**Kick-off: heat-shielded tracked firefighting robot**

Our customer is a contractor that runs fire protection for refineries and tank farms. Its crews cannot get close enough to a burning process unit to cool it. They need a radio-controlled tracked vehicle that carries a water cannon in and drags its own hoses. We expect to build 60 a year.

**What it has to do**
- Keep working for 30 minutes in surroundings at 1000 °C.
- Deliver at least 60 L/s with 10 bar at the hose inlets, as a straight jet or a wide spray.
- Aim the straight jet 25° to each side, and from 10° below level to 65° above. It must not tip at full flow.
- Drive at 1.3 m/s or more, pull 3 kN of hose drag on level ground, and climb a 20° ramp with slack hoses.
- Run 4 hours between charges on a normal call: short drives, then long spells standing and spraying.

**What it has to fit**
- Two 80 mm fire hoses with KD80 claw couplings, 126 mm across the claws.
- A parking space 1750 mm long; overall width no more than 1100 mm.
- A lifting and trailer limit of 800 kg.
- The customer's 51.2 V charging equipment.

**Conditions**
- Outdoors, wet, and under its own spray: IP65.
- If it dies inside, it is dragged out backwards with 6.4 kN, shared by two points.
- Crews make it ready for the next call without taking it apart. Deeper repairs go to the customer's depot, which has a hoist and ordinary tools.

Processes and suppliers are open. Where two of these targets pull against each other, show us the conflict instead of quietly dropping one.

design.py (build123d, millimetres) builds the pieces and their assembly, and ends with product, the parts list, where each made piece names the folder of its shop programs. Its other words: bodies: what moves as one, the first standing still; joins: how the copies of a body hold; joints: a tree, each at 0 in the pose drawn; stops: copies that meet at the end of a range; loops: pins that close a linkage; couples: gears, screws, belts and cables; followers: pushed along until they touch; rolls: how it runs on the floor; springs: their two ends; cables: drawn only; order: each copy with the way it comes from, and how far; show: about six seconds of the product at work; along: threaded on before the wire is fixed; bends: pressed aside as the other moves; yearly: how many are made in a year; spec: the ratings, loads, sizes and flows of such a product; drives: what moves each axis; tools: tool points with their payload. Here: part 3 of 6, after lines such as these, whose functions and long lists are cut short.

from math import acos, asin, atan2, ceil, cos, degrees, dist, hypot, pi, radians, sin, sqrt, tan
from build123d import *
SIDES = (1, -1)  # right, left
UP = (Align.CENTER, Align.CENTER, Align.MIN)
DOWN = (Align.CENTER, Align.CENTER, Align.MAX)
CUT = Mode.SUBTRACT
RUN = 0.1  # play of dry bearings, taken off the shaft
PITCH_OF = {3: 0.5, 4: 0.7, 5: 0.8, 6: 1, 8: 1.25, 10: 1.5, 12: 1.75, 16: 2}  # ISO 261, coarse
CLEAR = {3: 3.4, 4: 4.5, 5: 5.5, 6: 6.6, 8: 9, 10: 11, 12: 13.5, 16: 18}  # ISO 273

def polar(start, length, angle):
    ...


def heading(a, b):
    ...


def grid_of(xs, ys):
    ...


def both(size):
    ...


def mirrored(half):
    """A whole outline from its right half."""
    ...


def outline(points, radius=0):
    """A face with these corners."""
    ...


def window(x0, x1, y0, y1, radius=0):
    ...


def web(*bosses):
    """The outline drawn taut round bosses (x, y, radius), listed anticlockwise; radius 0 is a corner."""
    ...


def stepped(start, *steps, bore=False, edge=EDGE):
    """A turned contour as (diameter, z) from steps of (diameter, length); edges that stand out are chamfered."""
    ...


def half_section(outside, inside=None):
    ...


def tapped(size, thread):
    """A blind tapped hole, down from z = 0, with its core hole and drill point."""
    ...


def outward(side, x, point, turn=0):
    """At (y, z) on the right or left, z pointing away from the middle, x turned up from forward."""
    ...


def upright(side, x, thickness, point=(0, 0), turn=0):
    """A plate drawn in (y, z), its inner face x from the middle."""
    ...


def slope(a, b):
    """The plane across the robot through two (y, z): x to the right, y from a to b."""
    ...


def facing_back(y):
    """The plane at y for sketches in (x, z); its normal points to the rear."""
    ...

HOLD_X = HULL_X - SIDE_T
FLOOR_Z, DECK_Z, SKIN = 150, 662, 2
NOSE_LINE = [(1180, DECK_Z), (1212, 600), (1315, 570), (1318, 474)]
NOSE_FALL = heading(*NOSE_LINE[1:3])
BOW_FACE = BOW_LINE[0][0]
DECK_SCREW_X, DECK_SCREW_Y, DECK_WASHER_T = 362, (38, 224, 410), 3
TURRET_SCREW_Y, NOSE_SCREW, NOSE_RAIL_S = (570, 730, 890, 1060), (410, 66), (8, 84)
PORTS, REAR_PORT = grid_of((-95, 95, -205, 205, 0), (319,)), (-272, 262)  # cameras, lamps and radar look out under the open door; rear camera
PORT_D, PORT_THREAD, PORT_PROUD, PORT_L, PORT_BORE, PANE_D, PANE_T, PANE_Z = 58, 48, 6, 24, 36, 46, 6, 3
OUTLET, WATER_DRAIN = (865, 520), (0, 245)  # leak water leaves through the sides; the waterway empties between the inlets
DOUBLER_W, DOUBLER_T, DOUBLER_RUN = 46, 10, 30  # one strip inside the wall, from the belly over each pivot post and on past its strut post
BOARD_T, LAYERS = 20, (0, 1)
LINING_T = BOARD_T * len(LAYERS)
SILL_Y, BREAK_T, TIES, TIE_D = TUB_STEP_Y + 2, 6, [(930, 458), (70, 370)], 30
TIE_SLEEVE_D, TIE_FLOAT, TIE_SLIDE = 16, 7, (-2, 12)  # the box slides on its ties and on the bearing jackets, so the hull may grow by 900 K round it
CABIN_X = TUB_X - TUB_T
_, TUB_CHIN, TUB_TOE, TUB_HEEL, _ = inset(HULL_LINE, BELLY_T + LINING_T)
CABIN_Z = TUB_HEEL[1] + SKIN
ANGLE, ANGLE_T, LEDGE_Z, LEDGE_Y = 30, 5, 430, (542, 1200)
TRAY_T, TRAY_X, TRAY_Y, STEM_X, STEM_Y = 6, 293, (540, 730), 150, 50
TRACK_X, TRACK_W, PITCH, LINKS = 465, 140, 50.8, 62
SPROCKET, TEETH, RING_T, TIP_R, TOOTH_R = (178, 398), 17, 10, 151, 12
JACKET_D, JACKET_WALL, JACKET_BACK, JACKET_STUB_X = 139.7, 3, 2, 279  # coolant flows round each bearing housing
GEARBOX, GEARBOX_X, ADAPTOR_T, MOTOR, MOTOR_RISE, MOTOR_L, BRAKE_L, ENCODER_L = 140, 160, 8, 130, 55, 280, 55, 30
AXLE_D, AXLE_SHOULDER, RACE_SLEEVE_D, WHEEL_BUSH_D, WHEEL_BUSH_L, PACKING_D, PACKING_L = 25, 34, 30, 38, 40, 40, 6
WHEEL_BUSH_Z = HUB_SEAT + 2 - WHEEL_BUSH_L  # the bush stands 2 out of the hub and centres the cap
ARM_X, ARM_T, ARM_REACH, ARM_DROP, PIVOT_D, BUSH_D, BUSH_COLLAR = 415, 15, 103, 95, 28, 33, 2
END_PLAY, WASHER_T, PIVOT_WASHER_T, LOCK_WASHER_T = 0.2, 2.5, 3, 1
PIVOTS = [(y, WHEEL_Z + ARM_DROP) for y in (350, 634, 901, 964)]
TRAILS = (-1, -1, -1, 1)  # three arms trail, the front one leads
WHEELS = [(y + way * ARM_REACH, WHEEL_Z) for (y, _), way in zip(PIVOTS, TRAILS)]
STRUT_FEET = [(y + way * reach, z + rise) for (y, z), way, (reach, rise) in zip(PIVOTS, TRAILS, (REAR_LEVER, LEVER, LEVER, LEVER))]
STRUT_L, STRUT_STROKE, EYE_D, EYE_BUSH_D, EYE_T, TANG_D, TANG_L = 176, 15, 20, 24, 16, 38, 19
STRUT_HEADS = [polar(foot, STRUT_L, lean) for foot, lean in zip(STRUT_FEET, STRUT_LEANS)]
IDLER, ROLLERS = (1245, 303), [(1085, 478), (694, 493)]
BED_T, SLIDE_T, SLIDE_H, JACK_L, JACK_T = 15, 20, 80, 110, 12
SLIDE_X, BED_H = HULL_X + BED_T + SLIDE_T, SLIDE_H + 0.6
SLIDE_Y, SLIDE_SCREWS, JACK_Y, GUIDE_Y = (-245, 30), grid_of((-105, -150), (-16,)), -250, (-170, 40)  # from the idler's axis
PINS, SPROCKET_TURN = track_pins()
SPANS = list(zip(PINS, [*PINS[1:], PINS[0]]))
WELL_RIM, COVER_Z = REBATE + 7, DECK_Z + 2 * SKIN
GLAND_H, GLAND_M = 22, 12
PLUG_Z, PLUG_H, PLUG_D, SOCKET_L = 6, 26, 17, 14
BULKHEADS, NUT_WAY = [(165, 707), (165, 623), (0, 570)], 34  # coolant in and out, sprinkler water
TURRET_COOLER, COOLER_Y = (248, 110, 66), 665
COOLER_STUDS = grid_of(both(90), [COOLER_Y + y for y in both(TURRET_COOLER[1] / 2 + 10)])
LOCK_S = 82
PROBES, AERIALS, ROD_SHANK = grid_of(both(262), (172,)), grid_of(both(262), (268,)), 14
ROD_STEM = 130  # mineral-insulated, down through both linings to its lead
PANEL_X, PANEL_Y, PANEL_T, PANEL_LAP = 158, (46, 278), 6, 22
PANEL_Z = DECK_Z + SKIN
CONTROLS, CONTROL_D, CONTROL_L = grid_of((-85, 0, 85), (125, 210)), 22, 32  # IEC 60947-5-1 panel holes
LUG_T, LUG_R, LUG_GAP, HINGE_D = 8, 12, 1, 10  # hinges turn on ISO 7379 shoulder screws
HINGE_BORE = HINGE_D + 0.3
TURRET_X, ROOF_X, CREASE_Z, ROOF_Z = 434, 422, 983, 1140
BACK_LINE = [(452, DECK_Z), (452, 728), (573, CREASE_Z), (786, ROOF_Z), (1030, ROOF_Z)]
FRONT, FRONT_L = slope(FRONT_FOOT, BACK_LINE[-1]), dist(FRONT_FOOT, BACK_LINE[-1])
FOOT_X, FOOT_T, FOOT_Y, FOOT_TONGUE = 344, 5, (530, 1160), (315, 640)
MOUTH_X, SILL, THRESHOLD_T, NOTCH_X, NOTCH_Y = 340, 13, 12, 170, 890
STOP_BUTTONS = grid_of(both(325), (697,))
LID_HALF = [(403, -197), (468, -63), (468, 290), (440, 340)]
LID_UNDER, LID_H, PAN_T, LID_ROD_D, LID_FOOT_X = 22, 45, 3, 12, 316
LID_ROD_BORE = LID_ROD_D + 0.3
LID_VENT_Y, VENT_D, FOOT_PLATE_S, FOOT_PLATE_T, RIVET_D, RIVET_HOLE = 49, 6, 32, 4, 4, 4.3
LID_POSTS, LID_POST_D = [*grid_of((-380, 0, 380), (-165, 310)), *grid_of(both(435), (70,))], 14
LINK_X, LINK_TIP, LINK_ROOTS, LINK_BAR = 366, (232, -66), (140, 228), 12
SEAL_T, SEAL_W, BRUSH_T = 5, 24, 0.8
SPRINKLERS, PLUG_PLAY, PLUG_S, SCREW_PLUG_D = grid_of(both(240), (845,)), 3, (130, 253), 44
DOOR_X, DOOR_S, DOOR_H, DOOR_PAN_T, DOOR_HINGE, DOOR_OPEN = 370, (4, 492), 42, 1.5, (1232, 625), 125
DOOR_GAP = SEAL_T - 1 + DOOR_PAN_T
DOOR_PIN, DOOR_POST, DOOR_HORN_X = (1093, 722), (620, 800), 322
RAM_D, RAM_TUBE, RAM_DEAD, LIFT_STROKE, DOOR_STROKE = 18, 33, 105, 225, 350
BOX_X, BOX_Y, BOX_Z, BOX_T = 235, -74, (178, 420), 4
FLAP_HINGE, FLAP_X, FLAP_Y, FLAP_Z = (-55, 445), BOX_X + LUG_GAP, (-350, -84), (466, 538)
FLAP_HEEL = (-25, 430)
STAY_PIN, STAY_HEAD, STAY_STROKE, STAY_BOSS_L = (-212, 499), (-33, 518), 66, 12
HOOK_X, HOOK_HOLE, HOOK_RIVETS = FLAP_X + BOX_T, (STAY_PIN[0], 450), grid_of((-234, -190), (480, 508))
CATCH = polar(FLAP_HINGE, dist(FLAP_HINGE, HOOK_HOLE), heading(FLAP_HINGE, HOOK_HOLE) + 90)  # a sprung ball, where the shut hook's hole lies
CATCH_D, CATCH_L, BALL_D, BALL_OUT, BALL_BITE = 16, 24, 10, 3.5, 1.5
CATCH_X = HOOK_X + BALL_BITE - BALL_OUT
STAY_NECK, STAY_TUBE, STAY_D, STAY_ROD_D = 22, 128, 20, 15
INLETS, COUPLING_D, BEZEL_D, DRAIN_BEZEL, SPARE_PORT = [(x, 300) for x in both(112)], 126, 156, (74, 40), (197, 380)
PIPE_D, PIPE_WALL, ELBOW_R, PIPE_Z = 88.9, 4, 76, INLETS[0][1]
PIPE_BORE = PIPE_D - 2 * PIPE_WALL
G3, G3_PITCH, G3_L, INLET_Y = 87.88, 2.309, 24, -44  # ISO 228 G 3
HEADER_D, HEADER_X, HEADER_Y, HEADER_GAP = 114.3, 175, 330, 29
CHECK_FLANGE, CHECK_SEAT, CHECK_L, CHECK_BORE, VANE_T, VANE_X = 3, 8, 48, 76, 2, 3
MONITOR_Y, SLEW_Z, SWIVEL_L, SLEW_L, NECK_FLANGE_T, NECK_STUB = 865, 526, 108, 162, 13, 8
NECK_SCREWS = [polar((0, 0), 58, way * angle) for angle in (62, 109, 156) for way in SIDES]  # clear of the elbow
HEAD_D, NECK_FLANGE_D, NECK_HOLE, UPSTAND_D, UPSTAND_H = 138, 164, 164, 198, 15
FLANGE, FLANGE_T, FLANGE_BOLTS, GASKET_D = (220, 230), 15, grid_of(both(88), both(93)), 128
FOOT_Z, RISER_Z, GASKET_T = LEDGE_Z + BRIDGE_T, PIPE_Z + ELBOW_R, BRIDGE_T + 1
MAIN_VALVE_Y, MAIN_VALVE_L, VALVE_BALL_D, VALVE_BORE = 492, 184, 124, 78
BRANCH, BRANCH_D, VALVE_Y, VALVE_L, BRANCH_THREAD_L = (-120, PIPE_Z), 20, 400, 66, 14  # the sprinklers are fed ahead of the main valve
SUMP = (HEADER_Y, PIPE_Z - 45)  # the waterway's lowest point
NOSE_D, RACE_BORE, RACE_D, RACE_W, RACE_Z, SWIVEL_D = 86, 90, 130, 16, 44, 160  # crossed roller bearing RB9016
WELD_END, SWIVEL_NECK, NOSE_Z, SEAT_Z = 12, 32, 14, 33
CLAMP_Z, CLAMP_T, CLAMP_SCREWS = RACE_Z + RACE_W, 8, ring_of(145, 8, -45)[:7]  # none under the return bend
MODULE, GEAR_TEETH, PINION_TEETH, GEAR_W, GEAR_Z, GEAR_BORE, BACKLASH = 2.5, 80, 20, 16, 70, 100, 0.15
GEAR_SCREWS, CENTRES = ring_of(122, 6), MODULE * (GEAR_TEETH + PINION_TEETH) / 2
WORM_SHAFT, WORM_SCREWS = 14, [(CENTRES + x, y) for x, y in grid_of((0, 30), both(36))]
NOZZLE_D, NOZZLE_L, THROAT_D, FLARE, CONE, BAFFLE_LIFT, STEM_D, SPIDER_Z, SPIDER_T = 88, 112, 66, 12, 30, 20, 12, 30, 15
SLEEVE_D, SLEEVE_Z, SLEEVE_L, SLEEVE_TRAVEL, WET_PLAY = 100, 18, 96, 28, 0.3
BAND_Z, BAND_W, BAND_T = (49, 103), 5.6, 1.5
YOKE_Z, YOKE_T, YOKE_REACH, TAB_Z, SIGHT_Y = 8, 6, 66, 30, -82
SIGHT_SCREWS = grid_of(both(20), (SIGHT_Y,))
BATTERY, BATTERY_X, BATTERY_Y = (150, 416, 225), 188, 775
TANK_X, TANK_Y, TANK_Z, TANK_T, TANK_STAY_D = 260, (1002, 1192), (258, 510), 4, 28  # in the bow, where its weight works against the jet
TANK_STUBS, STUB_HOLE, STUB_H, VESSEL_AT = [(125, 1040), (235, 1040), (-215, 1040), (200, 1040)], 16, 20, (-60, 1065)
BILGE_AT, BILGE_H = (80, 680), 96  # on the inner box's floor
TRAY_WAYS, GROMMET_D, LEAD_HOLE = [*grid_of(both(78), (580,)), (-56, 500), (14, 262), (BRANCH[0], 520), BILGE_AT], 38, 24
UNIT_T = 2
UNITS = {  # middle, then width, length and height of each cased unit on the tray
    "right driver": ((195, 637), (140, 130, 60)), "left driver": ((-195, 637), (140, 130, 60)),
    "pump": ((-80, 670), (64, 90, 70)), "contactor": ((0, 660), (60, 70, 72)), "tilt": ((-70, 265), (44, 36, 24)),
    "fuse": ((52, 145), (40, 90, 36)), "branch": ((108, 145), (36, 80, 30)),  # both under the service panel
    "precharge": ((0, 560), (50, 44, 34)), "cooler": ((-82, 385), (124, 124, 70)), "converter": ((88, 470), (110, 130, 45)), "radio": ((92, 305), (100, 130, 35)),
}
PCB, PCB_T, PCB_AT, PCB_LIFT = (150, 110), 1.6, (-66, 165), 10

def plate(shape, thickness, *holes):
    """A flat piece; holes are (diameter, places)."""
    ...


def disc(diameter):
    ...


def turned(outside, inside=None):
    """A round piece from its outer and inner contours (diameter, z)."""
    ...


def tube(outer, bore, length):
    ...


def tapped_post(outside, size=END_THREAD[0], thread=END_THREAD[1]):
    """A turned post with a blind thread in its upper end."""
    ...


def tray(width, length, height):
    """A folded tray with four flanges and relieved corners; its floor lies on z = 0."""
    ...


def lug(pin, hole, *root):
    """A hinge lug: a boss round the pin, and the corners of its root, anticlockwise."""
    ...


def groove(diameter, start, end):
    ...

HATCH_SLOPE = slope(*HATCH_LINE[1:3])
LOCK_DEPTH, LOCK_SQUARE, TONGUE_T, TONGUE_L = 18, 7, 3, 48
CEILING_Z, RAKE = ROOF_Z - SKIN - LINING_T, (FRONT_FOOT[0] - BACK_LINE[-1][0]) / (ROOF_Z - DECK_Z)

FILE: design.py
def make_lid_lug():
    return lug((0, 0), LID_ROD_BORE, (66, LID_UNDER - 10), (66, LID_UNDER), (-22, LID_UNDER))


def make_lid_link():
    """Two bars from the lid, meeting at the actuator's pin."""
    with BuildPart() as link:
        with BuildSketch():
            for root in LINK_ROOTS:
                add(web((*LINK_TIP, LINK_BAR / 2), (root, LID_UNDER, LINK_BAR / 2)))
            add(window(LINK_ROOTS[0] - 15, LINK_ROOTS[1] + 15, LID_UNDER - 8, LID_UNDER))
            add(window(0, LID_HALF[-1][1], LID_UNDER, LID_UNDER + LID_H), mode=CUT)
            with Locations(LINK_TIP):
                Circle(LUG_R)
                Circle(4, mode=CUT)
        extrude(amount=LUG_T)
    return link.part


def make_actuator_case(stroke):
    """Linear actuator: rear eye at the origin, gearbox, motor and tube along z."""
    with BuildPart() as case:
        with BuildSketch(Plane.YZ):
            add(web((0, 0, 10), (10, 16, 0), (-10, 16, 0)))
            Circle(HINGE_BORE / 2, mode=CUT)
        extrude(amount=RAM_D / 2, both=True)
        with BuildSketch(Plane.XY.offset(16)):
            add(web((0, 0, 22), (0, -38, 22)))
        extrude(amount=30)
        with Locations((0, -38, 46)):
            Cylinder(17, 60, align=UP)
        with Locations((0, 0, 46)):
            add(tube(RAM_TUBE, RAM_D + 0.2, stroke + RAM_DEAD - 64))
    return case.part


def make_actuator_rod(stroke, reach=0):
    shut = stroke + RAM_DEAD + reach
    with BuildPart() as rod:
        add(turned(stepped(46 - shut, (RAM_D, shut - 35), edge=1.5)))
        Cylinder(HINGE_BORE / 2, RAM_TUBE, rotation=(0, 90, 0), mode=CUT)
    return rod.part


# ================================================================ front door
DOOR_L = DOOR_S[1] - DOOR_S[0]
DOOR = FRONT.location * Pos(0, sum(DOOR_S) / 2, -DOOR_GAP - DOOR_H)
HORN_ROOT, DOOR_POSTS = (50, 120), grid_of(both(240), (44, 248, 452))
BEAM_S, BEAM_W, BEAM_L = sum(HORN_ROOT) / 2, 40, 2 * (DOOR_X - 2.5 * SKIN)
DOOR_HEAD, DOOR_TONGUE = FRONT_L + 6, (NOTCH_X + 17, 517)  # the pan laps the roof's edge, and reaches the lid's seal between the coaming's ends


def on_front(up, inward):
    point = FRONT.from_local_coords((0, up, inward))
    return point.Y, point.Z


def make_front_door():
    return tray(2 * DOOR_X, DOOR_L, DOOR_H)


def horn_slot(more):
    return window(-DOOR_HORN_X - LUG_T - more, more - DOOR_HORN_X, HORN_ROOT[0] - more, HORN_ROOT[1] + more)


def door_board(start, end):
    posts = [post for post in DOOR_POSTS if start < post[1] < end]
    return plate(window(5 - DOOR_X, DOOR_X - 5, start, end) - horn_slot(4), BOARD_T, (LID_POST_D + 8, posts))


def make_door_lining():
    return door_board(DOOR_S[0] + 5, DOOR_S[1] - 5)


def make_upper_door_lining():
    return door_board(BEAM_S + BEAM_W / 2, DOOR_S[1] - 5)


def make_lower_door_lining():
    return door_board(DOOR_S[0] + 5, BEAM_S - BEAM_W / 2)


def make_door_beam():
    """A box section across the door takes the horn's moment, and spreads it over the skin and into both flanges."""
    with BuildPart() as beam:
        with BuildSketch():
            RectangleRounded(BEAM_W, BOARD_T, 2 * SKIN)
            RectangleRounded(BEAM_W - 2 * SKIN, BOARD_T - 2 * SKIN, SKIN, mode=CUT)
        extrude(amount=BEAM_L / 2, both=True)
    return beam.part


def make_beam_end():
    """Closes the beam, and ties it to the flange behind the hinge lug."""
    return plate(outline([(DOOR_S[0] + 8, 3), (2 * BEAM_S, 3), (HORN_ROOT[1], LINING_T - 1), (DOOR_S[0] + 8, LINING_T - 1)]), 1.5 * SKIN)


def pan_outline():
    return outline(mirrored([(DOOR_X, DOOR_S[0]), (DOOR_X, DOOR_HEAD), (DOOR_TONGUE[0], DOOR_HEAD), DOOR_TONGUE]), 2)


def make_door_pan():
    return plate(pan_outline() - horn_slot(1), DOOR_PAN_T, (CLEAR[6] + 0.4, DOOR_POSTS))


def make_door_seal():
    return plate(pan_outline() - window(-MOUTH_X, MOUTH_X, SILL + 4, DOOR_S[1] - 6, 4), SEAL_T)


def make_door_lug():
    outer, inner, pin = -DOOR_GAP - DOOR_H, -DOOR_GAP - 6, FRONT.to_local_coords(Vector(0, *DOOR_HINGE))
    edge = [on_front(*point) for point in ((pin.Y, outer), (90, outer), (90, inner), (DOOR_S[0], inner), (pin.Y, pin.Z + LUG_R - 1))]
    return plate(outline(edge) + Pos(*DOOR_HINGE) * disc(2 * LUG_R), LUG_T, (HINGE_BORE, [DOOR_HINGE]))


def on_nose(along):
    return polar(NOSE_LINE[1], along, NOSE_FALL)


def make_door_bracket():
    heel, brow = (polar(NOSE_LINE[1], -up, heading(*NOSE_LINE[:2])) for up in (5, 42))
    return lug(DOOR_HINGE, 8, brow, heel, on_nose(5), on_nose(92), polar(on_nose(92), 12, 90))


def make_door_stop():
    """The open door's lug lies on it."""
    seat = [on_front(up, -DOOR_GAP - DOOR_H) for up in (20, -25)]
    seat = [polar(DOOR_HINGE, dist(DOOR_HINGE, point), heading(DOOR_HINGE, point) - DOOR_OPEN) for point in seat]
    return plate(outline([*seat, on_nose(36), on_nose(80)]), LUG_T)


def make_door_horn():
    """Straddles the beam, and is welded to it on three sides."""
    skin = SKIN - DOOR_GAP - DOOR_H
    low, high = (BEAM_S + way for way in both(-BEAM_W / 2 - 0.2))
    saddle = outline([on_front(*point) for point in ((low, skin - 1), (high, skin - 1), (high, skin + BOARD_T), (low, skin + BOARD_T))])
    return plate(web((*DOOR_PIN, LUG_R), *[(*on_front(up, skin), 0) for up in HORN_ROOT]) - saddle, LUG_T, (8, [DOOR_PIN]))


# ================================================================ inlet box and hose flap
def make_inlet_box_side():
    return plate(window(BOX_Y, 0, *BOX_Z), LUG_T, (CATCH_D, [CATCH]))


def make_flap_bracket():
    return lug(FLAP_HINGE, 8, (BOX_Y + 4, BOX_Z[1]), (FLAP_HEEL[0] + 10, BOX_Z[1]))


def make_inlet_box_shelf():
    return plate(window(LUG_T - BOX_X, BOX_X - LUG_T, BOX_Y, 0), BOX_T)


def make_inlet_panel():
    notches = [window(x - CATCH_L - 1, x + CATCH_L + 1, CATCH[1] - 10, CATCH[1] + 10) for x in both(CATCH_X)]
    return plate(window(LUG_T - BOX_X, BOX_X - LUG_T, BOX_Z[0] + BOX_T, BOX_Z[1] - BOX_T) - notches, BOARD_T, (COUPLING_D + 1, INLETS), (LEAD_HOLE, [WATER_DRAIN]))


def make_inlet_bezel():
    return tube(BEZEL_D, COUPLING_D + 4, BOX_T)


def make_drain_bezel():
    return tube(*DRAIN_BEZEL, BOX_T)


PORT_CAP = stepped(0, (54, 6)), [(0, 0), (0, 2), (38, 2), (38, 6)]


def make_port_cap():
    return turned(*PORT_CAP)


COUPLING_L, COUPLING_NECK, LEDGE_D, LEDGE_T, CLAW_ARC, LEDGE_ARC = INLET_Y + G3_L - BOX_Y + BOX_T, 100, 112, 7, 36, 90


def make_hose_coupling():
    """KD80 claw coupling to GB 12514.2, 126 over all; its thread starts at z = 0. Each claw reaches past the face and turns in behind a ledge of the other half."""
    face, hook = COUPLING_L, COUPLING_L + LEDGE_T
    ledge = half_section([(LEDGE_D, face - LEDGE_T), (LEDGE_D, face)], [(COUPLING_NECK - 2, face - LEDGE_T), (COUPLING_NECK - 2, face)])
    claw = half_section(stepped(face - 12, (COUPLING_D, 12 + 2 * LEDGE_T), edge=2),
                        [(COUPLING_NECK - 2, face - 12), (COUPLING_NECK - 2, face), (LEDGE_D + 1, face), (LEDGE_D + 1, hook), (COUPLING_NECK + 1, hook), (COUPLING_NECK + 1, hook + LEDGE_T)])
    with BuildPart() as coupling:
        add(turned(stepped(0, (COUPLING_NECK, face - 24), (COUPLING_D, 6), (COUPLING_NECK, 18)), [(G3, 0), (G3, G3_L), (76, G3_L), (76, face - 3), (92, face - 3), (92, face)]))
        for start in (30, 210):
            for section, turn, arc in ((claw, start, CLAW_ARC), (ledge, start + CLAW_ARC, LEDGE_ARC)):
                with BuildSketch(Plane.XZ.rotated((0, 0, turn))):
                    add(section)
                revolve(axis=Axis.Z, revolution_arc=arc)
    return coupling.part


def make_hose_flap():
    with BuildPart() as flap:
        add(tray(2 * FLAP_X, FLAP_Y[1] - FLAP_Y[0], FLAP_Z[1] - FLAP_Z[0]))
        with Locations(Plane.YZ), Locations(*[(sum(FLAP_Y) / 2 - y, FLAP_Z[1] - z) for y, z in HOOK_RIVETS]):
            Hole(RIVET_HOLE / 2)
    return flap.part


def make_flap_lining():
    x, y = FLAP_X - 5, (FLAP_Y[1] - FLAP_Y[0]) / 2 - 5
    return plate(window(-x, x, -y, y), BOARD_T)


def make_flap_lug():
    y, z = FLAP_Y[1] - 8, FLAP_Z[0] + 2
    heel = web((*FLAP_HINGE, LUG_R), (*FLAP_HEEL, 0), (FLAP_HEEL[0], FLAP_HEEL[1] + 10, 0))
    return plate(web((*FLAP_HINGE, LUG_R), (y, z + 20, 0), (y - 35, z + 20, 0), (y - 35, z, 0)) + heel, LUG_T, (HINGE_BORE, [FLAP_HINGE]))


def make_flap_stop():
    y, z = FLAP_HEEL
    return plate(window(y - 14, y + 4, z - 34, z), LUG_T)


def make_hook_plate():
    (y0, z0), (y1, z1) = HOOK_RIVETS[::3]
    return plate(window(y0 - 8, y1 + 8, z0 - 8, z1 + 8, 3), BOX_T, (RIVET_HOLE, HOOK_RIVETS))


def make_flap_hook():
    y, z = HOOK_HOLE
    return plate(window(y - 9, y + 9, z - 9, STAY_PIN[1], 2) + Pos(*STAY_PIN) * disc(2 * LUG_R), LUG_T, (8, [STAY_PIN]), (7.5, [HOOK_HOLE]))


def make_striker_plate():
    return plate(window(BOX_Y, BOX_Y + 28, 230, CATCH[1] + 14, 2), BOX_T, (CATCH_D + 0.6, [CATCH]))


def make_catch_body():
    return turned(stepped(-CATCH_L, (CATCH_D, CATCH_L), edge=1.3), [(0, -CATCH_L), (0, -15), (BALL_D + 0.1, -15), (BALL_D + 0.1, -0.6), (BALL_D - 0.1, -0.6), (BALL_D - 0.1, 0)])


def make_catch_ball():
    with BuildPart() as ball:
        with Locations((0, 0, BALL_OUT - BALL_D / 2)):
            Sphere(BALL_D / 2)
    return ball.part


def make_stay_bracket():
    return lug(STAY_HEAD, 8, (0, 460), (0, 488))


def make_stay_boss():
    return tube(2 * LUG_R, 8, STAY_BOSS_L)


def stay_eye():
    with BuildPart() as eye:
        with BuildSketch(Plane.YZ):
            add(web((0, 0, 13), (5, STAY_NECK, 0), (-5, STAY_NECK, 0)))
            Circle(HINGE_BORE / 2, mode=CUT)
        extrude(amount=LUG_T / 2, both=True)
    return eye.part


def make_stay_tube():
    floor = STAY_NECK + 8
    with BuildPart() as stay:
        add(stay_eye())
        add(turned(stepped(STAY_NECK, (STAY_D, STAY_TUBE - STAY_NECK), edge=1.5), [(0, STAY_NECK), (0, floor), (STAY_ROD_D, floor), (STAY_ROD_D, STAY_TUBE)]))
    return stay.part


def make_stay_rod():
    with BuildPart() as stay:
        add(stay_eye())
        add(turned(stepped(STAY_NECK, (STAY_ROD_D - 0.02, STAY_TUBE - 2))))
    return stay.part


# ================================================================ waterway
VALVE_ENDS = [MAIN_VALVE_Y + y for y in both(G3_L - MAIN_VALVE_L / 2)]
INLET_L, SPOOL_L, MAIN_L = HEADER_Y - HEADER_GAP - INLET_Y - CHECK_FLANGE, VALVE_ENDS[0] - HEADER_Y - HEADER_GAP, MONITOR_Y - ELBOW_R - VALVE_ENDS[1]
RISER_L, STAND_L = LEDGE_Z - 3 - RISER_Z, SLEW_Z - FOOT_Z - 3
PIPE_HOLE, NIPPLE_HOLE, BRANCH_BORE = PIPE_D + 0.3, 16, 12


def threaded_pipe(length):
    """Contours of a pipe with G 3 on its upper end."""
    return [(PIPE_D, 0), (PIPE_D, length - G3_L - 8), (G3, length - G3_L - 7), (G3, length - 1.5), (G3 - 3, length)], [(PIPE_BORE, 0), (PIPE_BORE, length)]


def make_inlet_pipe():
    return turned(*threaded_pipe(INLET_L))


def make_check_valve():
    """Dual-plate insert; the coupling clamps its flange on the pipe's end. The water runs along z."""
    with BuildPart() as valve:
        add(turned(stepped(0, (G3 - 4, CHECK_FLANGE), (PIPE_BORE - 0.9, CHECK_L - CHECK_FLANGE)), stepped(0, (CHECK_BORE - 8, CHECK_SEAT), (CHECK_BORE, CHECK_L - CHECK_SEAT), bore=True)))
        Box(4 * VANE_X, CHECK_BORE, CHECK_SEAT, align=UP)
        with Locations((0, 0, CHECK_L - 10)):
            Box(2 * VANE_X, CHECK_BORE + 1, 5)
    return valve.part


def make_check_vane():
    """From its hinge."""
    with BuildPart() as vane:
        with BuildSketch():
            with Locations((-VANE_X, 0)):
                Circle(CHECK_BORE / 2 - 1.5)
            Rectangle(CHECK_BORE, CHECK_BORE, align=(Align.MIN, Align.CENTER), mode=Mode.INTERSECT)
        extrude(amount=-VANE_T)
        Cylinder(VANE_T - 0.1, CHECK_BORE - 1, rotation=(90, 0, 0))
    return vane.part


def make_header():
    with BuildPart() as header:
        with BuildSketch(Plane.YZ):
            Circle(HEADER_D / 2)
            Circle(HEADER_D / 2 - PIPE_WALL, mode=CUT)
        extrude(amount=HEADER_X, both=True)
        with Locations(*[(x, 0) for x, _ in INLETS]):
            Cylinder(PIPE_HOLE / 2, HEADER_D, align=UP, mode=CUT)
        Cylinder(PIPE_HOLE / 2, HEADER_D, align=DOWN, mode=CUT)
        with Locations((BRANCH[0], 0)):
            Cylinder(NIPPLE_HOLE / 2, HEADER_D, align=DOWN, mode=CUT)
    return header.part


def make_header_cap():
    return plate(disc(HEADER_D), 2 * PIPE_WALL)


def make_drain_cap():
    return plate(disc(HEADER_D), 2 * PIPE_WALL, (STUB_HOLE + 0.4, [(0, SUMP[1] - PIPE_Z)]))


def make_valve_nipple():
    return turned(*threaded_pipe(SPOOL_L))


def make_main_pipe():
    return turned(*threaded_pipe(MAIN_L))


def valve_ball(play):
    """Ball and stem; the stem lies on x."""
    with BuildPart() as ball:
        with BuildSketch():
            Circle(VALVE_BALL_D / 2 + play)
            Rectangle(100 + play, 24 + 2 * play, align=(Align.MIN, Align.CENTER))
            split(bisect_by=Plane.XZ)
        revolve(axis=Axis.X)
    return ball.part


def make_main_valve():
    """The water runs along z, and the actuator stands on x."""
    end = MAIN_VALVE_L / 2
    with BuildPart() as valve:
        add(turned(stepped(30 - end, (140, MAIN_VALVE_L - 60), edge=20)))
        for start in (-end, end - 30):
            add(hexagon(102, start, 30))
        with BuildSketch(Plane.YZ):
            Circle(26)
        extrude(amount=95)
        with BuildSketch(Plane.YZ.offset(95)), Locations((0, -16)):
            RectangleRounded(130, 110, 16)
        extrude(amount=115)
        add(turned(stepped(-end, (G3, G3_L + 2), (VALVE_BORE, MAIN_VALVE_L - 2 * G3_L - 4), (G3, G3_L + 2), bore=True)), mode=CUT)
        add(valve_ball(0.04), mode=CUT)
    return valve.part


def make_main_valve_ball():
    """Drawn shut."""
    with BuildPart() as ball:
        add(valve_ball(0))
        Cylinder(VALVE_BORE / 2, 2 * VALVE_BALL_D, rotation=(90, 0, 0), mode=CUT)
    return ball.part


def make_riser():
    return tube(PIPE_D, PIPE_BORE, RISER_L)


def make_elbow(angle):
    """Butt-weld bend, ASME B16.9 short radius: enters along z at the origin, turns toward x."""
    with BuildPart() as elbow:
        with BuildSketch():
            Circle(PIPE_D / 2)
            Circle(PIPE_BORE / 2, mode=CUT)
        revolve(axis=Axis((ELBOW_R, 0, 0), (0, 1, 0)), revolution_arc=angle)
    return elbow.part

def flange(*holes):
    return plate(window(-FLANGE[0] / 2, FLANGE[0] / 2, -FLANGE[1] / 2, FLANGE[1] / 2, 22), FLANGE_T, (PIPE_HOLE, [(0, 0)]), *holes)


def make_riser_flange():
    return flange((16, FLANGE_BOLTS))


def make_monitor_flange():
    """The small holes let a driver through to the slew swivel's screws."""
    return flange((CLEAR[16], FLANGE_BOLTS), (12, [(y, -x) for x, y in CLAMP_SCREWS]))


def make_flange_gasket():
    return tube(GASKET_D, PIPE_D + 3.1, GASKET_T)


def make_monitor_stand():
    return tube(PIPE_D, PIPE_BORE, STAND_L)


def make_monitor_arm():
    return tube(PIPE_D, PIPE_BORE, SWIVEL_L)


NIPPLE_L = VALVE_Y + BRANCH_THREAD_L - HEADER_Y - HEADER_D / 2
BRANCH_NIPPLE = stepped(-PIPE_WALL, (NIPPLE_HOLE - 0.3, PIPE_WALL), (BRANCH_D, NIPPLE_L)), [(BRANCH_BORE, -PIPE_WALL), (BRANCH_BORE, NIPPLE_L)]


def make_branch_nipple():
    return turned(*BRANCH_NIPPLE)


def make_sprinkler_valve():
    a, b = BRANCH_THREAD_L, VALVE_L - BRANCH_THREAD_L
    with BuildPart() as valve:
        add(turned(stepped(0, (30, a), (44, b - a), (18, a)), [(BRANCH_D, 0), (BRANCH_D, a), (BRANCH_BORE, a), (BRANCH_BORE, VALVE_L)]))
        with Locations((-40, 0, VALVE_L / 2)):
            Box(48, 30, 30)
    return valve.part


TEE_Z, TEE_X = 22, 26


def make_sprinkler_tee():
    with BuildPart() as tee:
        add(make_panel_device((30, 6), (20, 26)))
        with Locations(Location((0, 0, TEE_Z), (0, 90, 0))):
            Cylinder(7, 2 * TEE_X)
            Hole(4)
        with Locations((0, 0, TEE_Z + 5)):
            Cylinder(BRANCH_BORE / 2, 2 * CONTROL_L, align=DOWN, mode=CUT)
    return tee.part


def make_sprinkler_head():
    """Six jets fan out under the lid, and fall as a curtain over turret, deck and tracks."""
    with BuildPart() as head:
        add(make_panel_device((30, 6), (22, 14)))
        with Locations((0, 0, 17)):
            Cylinder(4, 2 * CONTROL_L, align=DOWN, mode=CUT)
        with Locations((0, 0, 13)), PolarLocations(0, 6):
            Cylinder(0.75, CONTROL_D, rotation=(0, 90, 0), align=UP, mode=CUT)
    return head.part


# ================================================================ monitor: two like swivels, each turned by a worm gear motor through a spur pair
def seal_bore(start, mouth):
    """A bore for an O-ring, with a 20 degree lead-in."""
    return [(NOSE_D, start), (NOSE_D, mouth - 3), (NOSE_D + 6 * tan(radians(20)), mouth)]


SWIVEL_HOUSING = (
    stepped(0, (PIPE_D, NOSE_Z - 7), (102, SWIVEL_NECK - NOSE_Z + 7), (SWIVEL_D, CLAMP_Z - SWIVEL_NECK)),
    [(78, 0), (78, NOSE_Z - 1), *seal_bore(NOSE_Z - 1, SEAT_Z - 1), *stepped(SEAT_Z - 1, (RACE_BORE + 4, 5), (118, RACE_Z - SEAT_Z - 4), (RACE_D, RACE_W), bore=True)[1:]],
)
SPINDLE_STEPS = (NOSE_D - WET_PLAY, SEAT_Z - NOSE_Z), (RACE_BORE + 0.01, CLAMP_Z - SEAT_Z), (GEAR_BORE - RUN, GEAR_Z + GEAR_W - CLAMP_Z)
SPINDLE_BORE, PILOT_DEPTH, GEAR_THREAD, NECK_THREAD, WEEP, LIP_SEAL_D = 74, 16, (6, 12), (8, 15), (6, 10, SEAT_Z + 7.5), 120
SWIVEL_SPINDLE = stepped(NOSE_Z, *SPINDLE_STEPS, (HEAD_D, 10), (PIPE_D, WELD_END)), stepped(NOSE_Z, (SPINDLE_BORE, SWIVEL_L - NOSE_Z), bore=True)
SLEW_SPINDLE = (
    stepped(NOSE_Z, *SPINDLE_STEPS, (HEAD_D, SLEW_L - GEAR_Z - GEAR_W)),
    [(SPINDLE_BORE, NOSE_Z), (SPINDLE_BORE, SLEW_L - PILOT_DEPTH - 1), *seal_bore(SLEW_L - PILOT_DEPTH - 1, SLEW_L)],
)
NECK_FLANGE = (
    stepped(-PILOT_DEPTH, (NOSE_D - RUN, PILOT_DEPTH), (NECK_FLANGE_D, NECK_FLANGE_T), (PIPE_D, NECK_STUB)),
    stepped(-PILOT_DEPTH, (SPINDLE_BORE, PILOT_DEPTH + NECK_FLANGE_T + NECK_STUB), bore=True),
)
NECK_GROOVE = (NOSE_D - 5, -12, -8)
CORD, SEAL_Z = 3, 23
SPINDLE_GROOVES = [(NOSE_D - 5, SEAL_Z - 2, SEAL_Z + 2), (86.5, RACE_Z - 3.15, RACE_Z)]  # O-ring; DIN 471 90 x 3


def make_swivel_housing():
    with BuildPart() as housing:
        add(turned(*SWIVEL_HOUSING))
        with Locations(*CLAMP_SCREWS):
            Hole(CLEAR[6] / 2)
        with Locations(Location((0, -SWIVEL_D / 2, WEEP[2]), (90, 0, 0))):
            add(tapped(*WEEP[:2]), mode=CUT)
            Hole((WEEP[0] - PITCH_OF[WEEP[0]]) / 2, 25)  # a leak past the O-ring runs out here, ahead of the bearing
    return housing.part


WEEP_NIPPLE_L = 20


def make_weep_nipple():
    with BuildPart() as nipple:
        add(turned([*shank(WEEP[0], 8), (7, 0), (7, WEEP_NIPPLE_L)]))
        add(hexagon(10, 0, 5))
        Hole(2)
    return nipple.part


def make_swivel_spindle():
    with BuildPart() as spindle:
        add(turned(*SWIVEL_SPINDLE))
        for ring in SPINDLE_GROOVES:
            add(groove(*ring), mode=CUT)
        with Locations(*GEAR_SCREWS):
            Hole(3)
    return spindle.part


def make_slew_spindle():
    """Its head rises through the well cover, and the neck is bolted on it."""
    with BuildPart() as spindle:
        add(turned(*SLEW_SPINDLE))
        for ring in SPINDLE_GROOVES:
            add(groove(*ring), mode=CUT)
        with Locations(Location((0, 0, GEAR_Z + GEAR_W), (180, 0, 0))), Locations(*GEAR_SCREWS):
            add(tapped(*GEAR_THREAD), mode=CUT)
        with Locations((0, 0, SLEW_L)), Locations(*[(-y, x) for x, y in NECK_SCREWS]):
            add(tapped(*NECK_THREAD), mode=CUT)
    return spindle.part


def make_neck_flange():
    with BuildPart() as neck:
        add(turned(*NECK_FLANGE))
        add(groove(*NECK_GROOVE), mode=CUT)
        with Locations(*NECK_SCREWS):
            Hole(CLEAR[8] / 2)
    return neck.part


def make_drive_plate(bore=LIP_SEAL_D):
    edge = web((0, 0, SWIVEL_D / 2), (*WORM_SCREWS[3], 12), (*WORM_SCREWS[2], 12))
    return plate(edge, CLAMP_T, (bore, [(0, 0)]), (6, CLAMP_SCREWS), (CLEAR[6], WORM_SCREWS), (WORM_SHAFT + 10, [(CENTRES, 0)]))


def spur_outline(teeth):
    """Involute teeth, 20 degrees; a tooth lies on x."""
    pitch = MODULE * teeth / 2
    base, root, tip = pitch * cos(radians(20)), pitch - 1.25 * MODULE, pitch + MODULE
    unwound = lambda r: degrees(tan(acos(base / r)) - acos(base / r)) if r > base else 0
    half = lambda r: degrees((pi * MODULE / 2 - BACKLASH) / 2 / pitch) + unwound(pitch) - unwound(r)
    start = max(root, base)
    with BuildSketch(mode=Mode.PRIVATE) as sketch:
        with BuildLine():
            for k in range(teeth):
                at = lambda r, way, tooth=k: polar((0, 0), r, 360 * tooth / teeth + way * half(r))
                for way in SIDES:
                    ThreePointArc(at(start, way), at((start + tip) / 2, way), at(tip, way))
                    if start > root:
                        Line(at(root, way), at(start, way))
                Line(at(tip, -1), at(tip, 1))
                Line(at(root, 1), at(root, -1, k + 1))
        make_face()
    return sketch.sketch


GEAR_BLANK = [(MODULE * (GEAR_TEETH + 2), z) for z in (0, GEAR_W)], stepped(0, (GEAR_BORE, GEAR_W), bore=True)
PINION_BLANK = [(MODULE * (PINION_TEETH + 2), z) for z in (0, GEAR_W)], [(WORM_SHAFT, 0), (WORM_SHAFT, GEAR_W)]
GEAR_SINK, PINION_KEY, PINION_KEYWAY = 13.44, 5, WORM_SHAFT / 2 + 2.3


def make_swivel_gear():
    with BuildPart() as gear:
        extrude(spur_outline(GEAR_TEETH), amount=GEAR_W, dir=(0, 0, 1))
        add(turned(GEAR_BLANK[1]), mode=CUT)
        with Locations(Rot(180, 0, 0)), Locations(*GEAR_SCREWS):
            CounterSinkHole(CLEAR[6] / 2, GEAR_SINK / 2, counter_sink_angle=90)
    return gear.part


def make_pinion():
    return plate(spur_outline(PINION_TEETH) - window(0, PINION_KEYWAY, -PINION_KEY / 2, PINION_KEY / 2), GEAR_W, (WORM_SHAFT, [(0, 0)]))


def make_worm_motor():
    """Its mounting face lies on z = 0, round the output shaft."""
    with BuildPart() as motor:
        with BuildSketch():
            add(window(-36, 44, -44, 44, 10))
        extrude(amount=-56)
        with Locations(Location((18, -44, -30), (90, 0, 0))):
            add(turned(stepped(0, (50, 80), (42, 22), edge=1)))
        with Locations(*[(x - CENTRES, y) for x, y in WORM_SCREWS]):
            Cylinder(3, 12, align=DOWN, mode=CUT)
        add(turned([(40.2, -40.1), (40.2, -19.9), (20.1, -19.9), (20.1, 0)]), mode=CUT)
    return motor.part


def make_worm_motor_shaft():
    seat = GEAR_Z - CLAMP_Z
    with BuildPart() as shaft:
        add(tapped_post([(40, -40), (40, -20), (20, -20), (20, seat), (WORM_SHAFT - 0.05, seat), (WORM_SHAFT - 0.05, seat + GEAR_W - 0.5)], 6, 18))
        with Locations((WORM_SHAFT / 2, 0, seat)):
            Box(4, PINION_KEY - 0.05, GEAR_W - 1, align=UP)
    return shaft.part


SPIDER_D, SPIDER_HOLE, NECK_L, THROAT_Z = PIPE_BORE - 0.2, STEM_D - 1.8, YOKE_Z + YOKE_T, NOZZLE_L - FLARE
SPREAD = 2 * tan(radians(CONE))
NOZZLE_BODY = (
    stepped(0, (PIPE_D, NECK_L), (SLEEVE_D, SLEEVE_Z - NECK_L), (NOZZLE_D - 2 * WET_PLAY, NOZZLE_L - SLEEVE_Z)),
    [(PIPE_BORE, 0), (PIPE_BORE, SPIDER_Z + SPIDER_T), (75, SPIDER_Z + SPIDER_T), (75, THROAT_Z - 26), (THROAT_D, THROAT_Z - 5), (THROAT_D, THROAT_Z), (THROAT_D + SPREAD * FLARE, NOZZLE_L)],
)
NOZZLE_GROOVE = (NOZZLE_D - 5.3, NOZZLE_L - 17, NOZZLE_L - 13)
NOZZLE_GROOVES = [NOZZLE_GROOVE, *[(NOZZLE_D - 2 * BAND_T, z, z + BAND_W) for z in BAND_Z]]
NOZZLE_SLEEVE = (
    stepped(SLEEVE_Z, (SLEEVE_D - 4, TAB_Z + YOKE_T - SLEEVE_Z), (SLEEVE_D, SLEEVE_Z + SLEEVE_L - TAB_Z - YOKE_T)),
    [(NOZZLE_D + 2, SLEEVE_Z), (NOZZLE_D, SLEEVE_Z + 3), (NOZZLE_D, SLEEVE_Z + SLEEVE_L)],
)
# Water leaves between two 30 degree cones, through a ring that equals a bore of 48. With the sleeve back it spreads as a 60 degree spray;
# run forward on its two guide bands, the sleeve turns it into a straight jet.
CONE_FOOT, CONE_RIM = [(d, THROAT_Z + BAFFLE_LIFT + (d - THROAT_D) / SPREAD) for d in (STEM_D + 4, THROAT_D)]
BAFFLE_STEM = [(STEM_D - 3, SPIDER_Z - 2), (STEM_D - 2, SPIDER_Z - 1.5), (STEM_D - 2, SPIDER_Z + SPIDER_T), (STEM_D + 4, SPIDER_Z + SPIDER_T),
               CONE_FOOT, CONE_RIM, (THROAT_D, CONE_RIM[1] + 3), (THROAT_D - 2, CONE_RIM[1] + 4)]


def make_nozzle_body():
    with BuildPart() as nozzle:
        add(turned(*NOZZLE_BODY))
        for ring in NOZZLE_GROOVES:
            add(groove(*ring), mode=CUT)
    return nozzle.part


def make_guide_band():
    return plate(disc(NOZZLE_D - RUN) - window(0, NOZZLE_D, -1, 1), BAND_W - RUN, (NOZZLE_D - 2 * BAND_T, [(0, 0)]))


def make_nozzle_sleeve():
    return turned(*NOZZLE_SLEEVE)


def make_baffle_stem():
    return turned(BAFFLE_STEM)


def make_nozzle_spider():
    with BuildPart() as spider:
        with BuildSketch():
            with PolarLocations(SPIDER_D / 2, 3):
                Rectangle(SPIDER_D, 8)
            Circle(STEM_D + 1)
            Circle(SPIDER_D / 2, mode=Mode.INTERSECT)
            Circle(SPIDER_HOLE / 2, mode=CUT)
        extrude(amount=SPIDER_T)
    return spider.part


def make_nozzle_yoke():
    edge = web((0, 0, 56), (*SIGHT_SCREWS[1], 14), (*SIGHT_SCREWS[0], 14), (YOKE_REACH, 0, 18))
    return plate(edge, YOKE_T, (PIPE_HOLE, [(0, 0)]), (CLEAR[6], SIGHT_SCREWS), (16, [(YOKE_REACH, 0)]))


def make_sleeve_collar():
    return plate(web((0, 0, SLEEVE_D / 2 + 6), (YOKE_REACH, 0, 10)), YOKE_T, (SLEEVE_D - 3.6, [(0, 0)]), (CLEAR[6], [(YOKE_REACH, 0)]))


def make_nozzle_actuator():
    return turned([(36, -80), (36, 0), (16, 0), (16, 10)], [(0, -80), (0, -50), (10.2, -50), (10.2, 10)])


def make_nozzle_actuator_rod():
    return tapped_post([(10, -50), (10, TAB_Z - YOKE_Z)], 6, 14)


def make_monitor_camera():
    with BuildPart() as camera:
        with BuildSketch():
            RectangleRounded(76, 44, 8)
        extrude(amount=50)
        with Locations(*[(x, 0, 50) for x in both(19)]):
            Cylinder(14, 6, align=UP)
        with Locations(*[(x, 0) for x, _ in SIGHT_SCREWS]):
            Cylinder(3, 13, align=UP, mode=CUT)
    return camera.part


# ================================================================ bought units and standard parts
def make_battery():
    with BuildPart() as battery:
        Box(*BATTERY, align=UP)
        fillet(battery.edges().filter_by(Axis.Z), 8)
    return battery.part


def make_cased_unit(name, fins=0):
    """A cased unit on a flange with two screw holes."""
    width, length, height = UNITS[name][1]
    with BuildPart() as unit:
        Box(width, length + 28, UNIT_T, align=UP)
        Box(width, length, height, align=UP)
        with Locations(*grid_of((0,), both(length / 2 + 7))):
            Hole(CLEAR[4] / 2)
        if fins:
            with Locations((0, 0, height)), GridLocations(width / (fins + 1), 0, fins, 1):
                Box(5, length, 10, align=DOWN, mode=CUT)
    return unit.part


def make_cabin_cooler():
    width, _, height = UNITS["cooler"][1]
    with BuildPart() as cooler:
        add(make_cased_unit("cooler"))
        with Locations((0, 0, height - 20)):
            add(tube(width - 10, 42, 20), mode=CUT)
    return cooler.part


def make_turret_cooler():
    width, length, height = TURRET_COOLER
    with BuildPart() as cooler:
        Box(width, length + 36, UNIT_T, align=UP)
        Box(width, length, height, align=UP)
        with Locations(*[(x, y - COOLER_Y) for x, y in COOLER_STUDS]):
            Hole(CLEAR[6] / 2)
        with Locations(*[(x, 0, height - 20) for x in both(width / 4)]):
            add(tube(length - 10, 42, 20), mode=CUT)
    return cooler.part


def make_bilge_pump():
    """It draws through slots in its strainer foot, and its hose leaves upward."""
    with BuildPart() as pump:
        add(turned(stepped(0, (56, 16), (48, BILGE_H - 34), (12, 18), edge=1)))
        with PolarLocations(28, 8):
            Box(16, 6, 8, align=UP, mode=CUT)
    return pump.part


def make_panel_device(*head):
    """A device for a 22 mm panel hole: threaded barrel below z = 0, the steps of its head above."""
    return turned([(CONTROL_D - 2, -CONTROL_L), (CONTROL_D - 2, -20), (CONTROL_D, -20), (CONTROL_D, 0), *stepped(0, *head, edge=1)])


def make_main_switch():
    with BuildPart() as switch:
        add(make_panel_device((40, 8)))
        with Locations((0, 0, 8)):
            Box(10, 36, 16, align=UP)
    return switch.part


def make_rod_sensor(height):
    with BuildPart() as sensor:
        add(turned([(6, -ROD_STEM), (6, -ROD_SHANK), (10, -ROD_SHANK), (10, 0), (20, 0), (20, 2), (14, 2), (14, 18), (4, 21), (4, height)]))
        with BuildSketch(Plane.XY.offset(2)):
            RegularPolygon(9.5, 6, major_radius=False)
        extrude(amount=8)
    return sensor.part


def make_turret_socket():
    """M12 to IEC 61076-2-101, fitted from under the cover."""
    return turned([(18, -SOCKET_L), (18, -SKIN), (GLAND_M, -SKIN), (GLAND_M, PLUG_Z + 9)])


def make_turret_plug():
    return turned(stepped(PLUG_Z, (PLUG_D, PLUG_H), edge=1), [(GLAND_M, PLUG_Z), (GLAND_M, PLUG_Z + 9), (0, PLUG_Z + 9), (0, PLUG_Z + PLUG_H)])


def make_rivet(grip):
    head = [(RIVET_D, 0), (7, 0), (5.4, 1.5), (2, 2.4)]
    return turned([(d, -grip - z) for d, z in head[::-1]] + head)


def make_grommet():
    lip, low, high = GROMMET_D + 5, -2, TRAY_T + 2
    return turned([(lip, low), (lip, 0), (GROMMET_D, 0), (GROMMET_D, TRAY_T), (lip, TRAY_T), (lip, high)], [(GROMMET_D - 8, low), (GROMMET_D - 8, high)])


def make_cable_gland():
    with BuildPart() as gland:
        add(turned([(GLAND_M, -8), (GLAND_M, 5.5), (16.8, 5.5), (16.8, 16), (GLAND_M, GLAND_H)]))
        add(hexagon(15, 0, 3.5))
        Hole(3.25)
    return gland.part


def hexagon(across, start, height):
    with BuildPart() as prism:
        with BuildSketch(Plane.XY.offset(start)):
            RegularPolygon(across / 2, 6, major_radius=False)
        extrude(amount=height)
    return prism.part


def socket_screw(contour, key, depth):
    with BuildPart() as screw:
        add(turned(contour))
        add(hexagon(key, contour[-1][1] - depth, depth), mode=CUT)
    return screw.part


def shank(size, length):
    return [(size - 1, -length), (size, 0.5 - length), (size, 0)]


def make_cap_screw(size, length):
    head, key = {3: (5.5, 2.5), 4: (7, 3), 5: (8.5, 4), 6: (10, 5), 8: (13, 6), 10: (16, 8)}[size]
    return socket_screw([*shank(size, length), (head, 0), (head, 0.9 * size), (0.9 * head, size)], key, 0.55 * size)


def make_button_screw(size, length):
    head, key = {4: (7.6, 2.5), 5: (9.5, 3), 6: (10.5, 4), 8: (14, 5)}[size]
    return socket_screw([*shank(size, length), (head, 0), (head, 0.1 * size), (0.85 * head, 0.3 * size), (0.5 * head, 0.55 * size)], key, 0.33 * size)


def make_sunk_screw(size, length):
    return socket_screw([*shank(size, length)[:2], (size, -0.62 * size), (2.24 * size, 0)], 4, 3.3)


def make_shoulder_screw(length):
    """ISO 7379, 10 mm shoulder from z = 0 up to the head; its M8 thread is cut to the thickness of a lug."""
    return socket_screw([*shank(8, 8), (HINGE_D - 0.03, 0), (HINGE_D - 0.03, length), (16, length), (16, length + 6), (14, length + 7)], 5, 4)


ACROSS = {6: 10, 8: 13, 10: 16, 12: 18, 16: 24, 22: 27}


def make_hex_bolt(size, length):
    with BuildPart() as bolt:
        add(turned(shank(size, length)))
        add(hexagon(ACROSS[size], 0, {8: 5.3, 10: 6.4, 12: 7.5, 16: 10}[size]))
    return bolt.part


def make_nut(size, height):
    with BuildPart() as nut:
        add(hexagon(ACROSS[size], 0, height))
        Hole(size / 2)
    return nut.part


def make_board_spacer():
    with BuildPart() as spacer:
        add(hexagon(5.5, 0, PCB_LIFT))
        add(turned(shank(3, 6)))
        with Locations((0, 0, PCB_LIFT)):
            Cylinder(1.5, 7, align=DOWN, mode=CUT)
    return spacer.part


def make_circlip(groove_d, thickness, width, lug_h, hole):
    """DIN 471, sprung into its groove; the ring thins toward its two lugs."""
    inner, gap = groove_d / 2, 5.6
    across = gap / 2 + hole
    with BuildPart() as ring:
        with BuildSketch() as flat:
            with Locations((0, 0.2 * width)):
                Circle(inner + 0.8 * width)
            with Locations(*grid_of(both(across), (-0.6 * inner,))):
                Rectangle(2 * hole, inner + lug_h, align=(Align.CENTER, Align.MAX))
            Circle(inner + lug_h, mode=Mode.INTERSECT)
            Circle(inner, mode=CUT)
            Rectangle(gap, inner + 2 * lug_h, align=(Align.CENTER, Align.MAX), mode=CUT)
            fillet(flat.vertices(), 0.15 * width)
            with Locations(*grid_of(both(across), (-sqrt((inner + lug_h - hole) ** 2 - across**2),))):
                Circle(hole / 2, mode=CUT)
        extrude(amount=thickness)
    return ring.part


def make_o_ring(bore):
    with BuildPart() as ring:
        Torus((bore + CORD) / 2, CORD / 2)
    return ring.part


# ================================================================ places of the copies
HOME, FLIP = Location(), Rot(180, 0, 0)
STATIONS = [(side, k) for side in SIDES for k in range(len(PIVOTS))]


def flanks(x, points, turn=0):
    return [outward(side, x, point, turn) for side in SIDES for point in points]


def walls(x, thickness, point=(0, 0)):
    return [upright(side, x, thickness, point) for side in SIDES]


def on(frames, points, z=0, turn=HOME):
    return [frame * Pos(*point, z) * turn for frame in frames for point in points]


def lifted(frames, z, turn=HOME):
    return on(frames, [(0, 0)], z, turn)


def layers(frames, z, way=1):
    """Both layers of a lining, from the wall at z on."""
    return [frame * Pos(0, 0, z + (k if way > 0 else -k - 1) * BOARD_T) for k in LAYERS for frame in frames]


def toward(x, start, end):
    """At start, z pointing to end, x across the robot."""
    return Plane((x, *start), x_dir=(1, 0, 0), z_dir=(0, *polar((0, 0), 1, heading(start, end)))).location


def back(y):
    return facing_back(y).location


def ahead(y, point):
    return Plane((point[0], y, point[1]), x_dir=(1, 0, 0), z_dir=(0, 1, 0)).location


def frame_at(origin, x_dir, z_dir):
    return Plane(origin, x_dir=x_dir, z_dir=z_dir).location


def halves(frames):
    """A right half and, turned over, the left one."""
    return [frame * turn for frame in frames for turn in (HOME, Pos(0, 0, BOARD_T) * Rot(0, 180, 0))]


def raked(top):
    """Right and left of two level boards from the height top down, which follow the turret's front."""
    return halves([Pos(0, k * RAKE * BOARD_T, top - (k + 1) * BOARD_T) for k in LAYERS])


def back_boards(panel, layer):
    return halves(lifted([slope(*BACK_LINE[panel:panel + 2]).location], -SKIN - (layer + 1) * BOARD_T))


SHOES = [Pos(side * TRACK_X, 0, 0) * slope(a, b).location * Pos(0, PITCH / 2) * Rot(0, 0, 90) for side in SIDES for a, b in SPANS]
DRIVES, SHAFTS = flanks(0, [SPROCKET]), flanks(0, [SPROCKET], SPROCKET_TURN)
ARMS = {(side, k): upright(side, ARM_X, ARM_T, PIVOTS[k]) * (Pos(0, 0, ARM_T) * Rot(0, 180, 0) if TRAILS[k] > 0 else HOME) for side, k in STATIONS}
DOUBLERS = [upright(side, HOLD_X - DOUBLER_T, DOUBLER_T, PIVOTS[k]) * (Pos(0, 0, DOUBLER_T) * Rot(0, 180, 0) if TRAILS[k] > 0 else HOME) for side, k in STATIONS if k]
CUPS = [toward(side * TRACK_X, STRUT_FEET[k], STRUT_HEADS[k]) for side, k in STATIONS]
CANS = [toward(side * TRACK_X, STRUT_HEADS[k], STRUT_FEET[k]) for side, k in STATIONS]
PIN_ENDS = flanks(ARM_X + ARM_T + BUSH_COLLAR + END_PLAY, PIVOTS) + flanks(TRACK_X + EYE_T / 2 + END_PLAY, STRUT_HEADS) + flanks(TRACK_X + EYE_T / 2 + END_PLAY, STRUT_FEET)
HUBS = [hub for points in (WHEELS, [IDLER], ROLLERS) for hub in flanks(TRACK_X, points)]  # eight wheels, two idlers, four rollers
AXLE_ENDS = lifted(HUBS, WHEEL_BUSH_Z + WHEEL_BUSH_L + END_PLAY)
SLIDE_BOLTS = flanks(SLIDE_X, [(IDLER[0] + y, IDLER[1] + z) for y, z in SLIDE_SCREWS])
JACKS = grid_of(both(SLIDE_X - SLIDE_T / 2), (IDLER[1],))
MOTOR_Y = SPROCKET[0] + GEARBOX / 2 + ADAPTOR_T
MOTORS = [ahead(MOTOR_Y, (x, SPROCKET[1] + MOTOR_RISE)) for x in both(GEARBOX_X + MOTOR / 2)]
SLEEVES = [ahead(BOW_FACE + PORT_PROUD - PORT_L, port) for port in PORTS] + on([back(PORT_L - PORT_PROUD)], [REAR_PORT])
EYES = [ahead(TUB_CHIN[0], port) for port in PORTS] + on([back(TUB_HEEL[0])], [REAR_PORT])
CHECKS = [ahead(INLET_Y, inlet) for inlet in INLETS]
VANES = [check * Rot(0, 0, turn) * Pos(VANE_X, 0, CHECK_SEAT + VANE_T) for check in CHECKS for turn in (0, 180)]
COVER, NOSE = Pos(0, 0, COVER_Z), slope(*NOSE_LINE[1:3]).location
DECK_SCREWS = on([HOME], grid_of(both(DECK_SCREW_X), DECK_SCREW_Y), DECK_Z) + on([NOSE], grid_of(both(NOSE_SCREW[0]), NOSE_SCREW[1:]))
TURRET_SCREWS = on([HOME], grid_of(both(DECK_SCREW_X), TURRET_SCREW_Y), DECK_Z + FOOT_T)
TIE_HEADS = lifted(flanks(CABIN_X - TIE_FLOAT, TIES), 0, FLIP)
JACKET_STUBS = [Pos(x, *SPROCKET) * turn * Pos(0, 0, JACKET_D / 2) for x in both(JACKET_STUB_X) for turn in (HOME, FLIP)]
STUBS = on([HOME], TANK_STUBS, TANK_Z[1]) + JACKET_STUBS + [outward(-1, HEADER_X + 2 * PIPE_WALL, SUMP)]
COVER_PORTS, SPRINKLER_HEADS = on([COVER], BULKHEADS), on([HOME], SPRINKLERS, ROOF_Z)
MAIN_VALVE, DRAIN_BOSS = ahead(MAIN_VALVE_Y, (0, PIPE_Z)), back(0) * Pos(*WATER_DRAIN)
DOOR_BACK = FRONT.location * Pos(0, 0, -DOOR_GAP - LINING_T)
BATTERIES = [Pos(x, BATTERY_Y, CABIN_Z) for x in both(BATTERY_X)]
PANEL = on([HOME], CONTROLS, PANEL_Z + PANEL_T)
LOCK_PLACE = HATCH_SLOPE.location * Pos(0, LOCK_S)
TONGUE = LOCK_PLACE * Pos(0, 0, -LOCK_DEPTH - TONGUE_T)
STOP_PLACES = on([back(BACK_LINE[0][0])], STOP_BUTTONS)
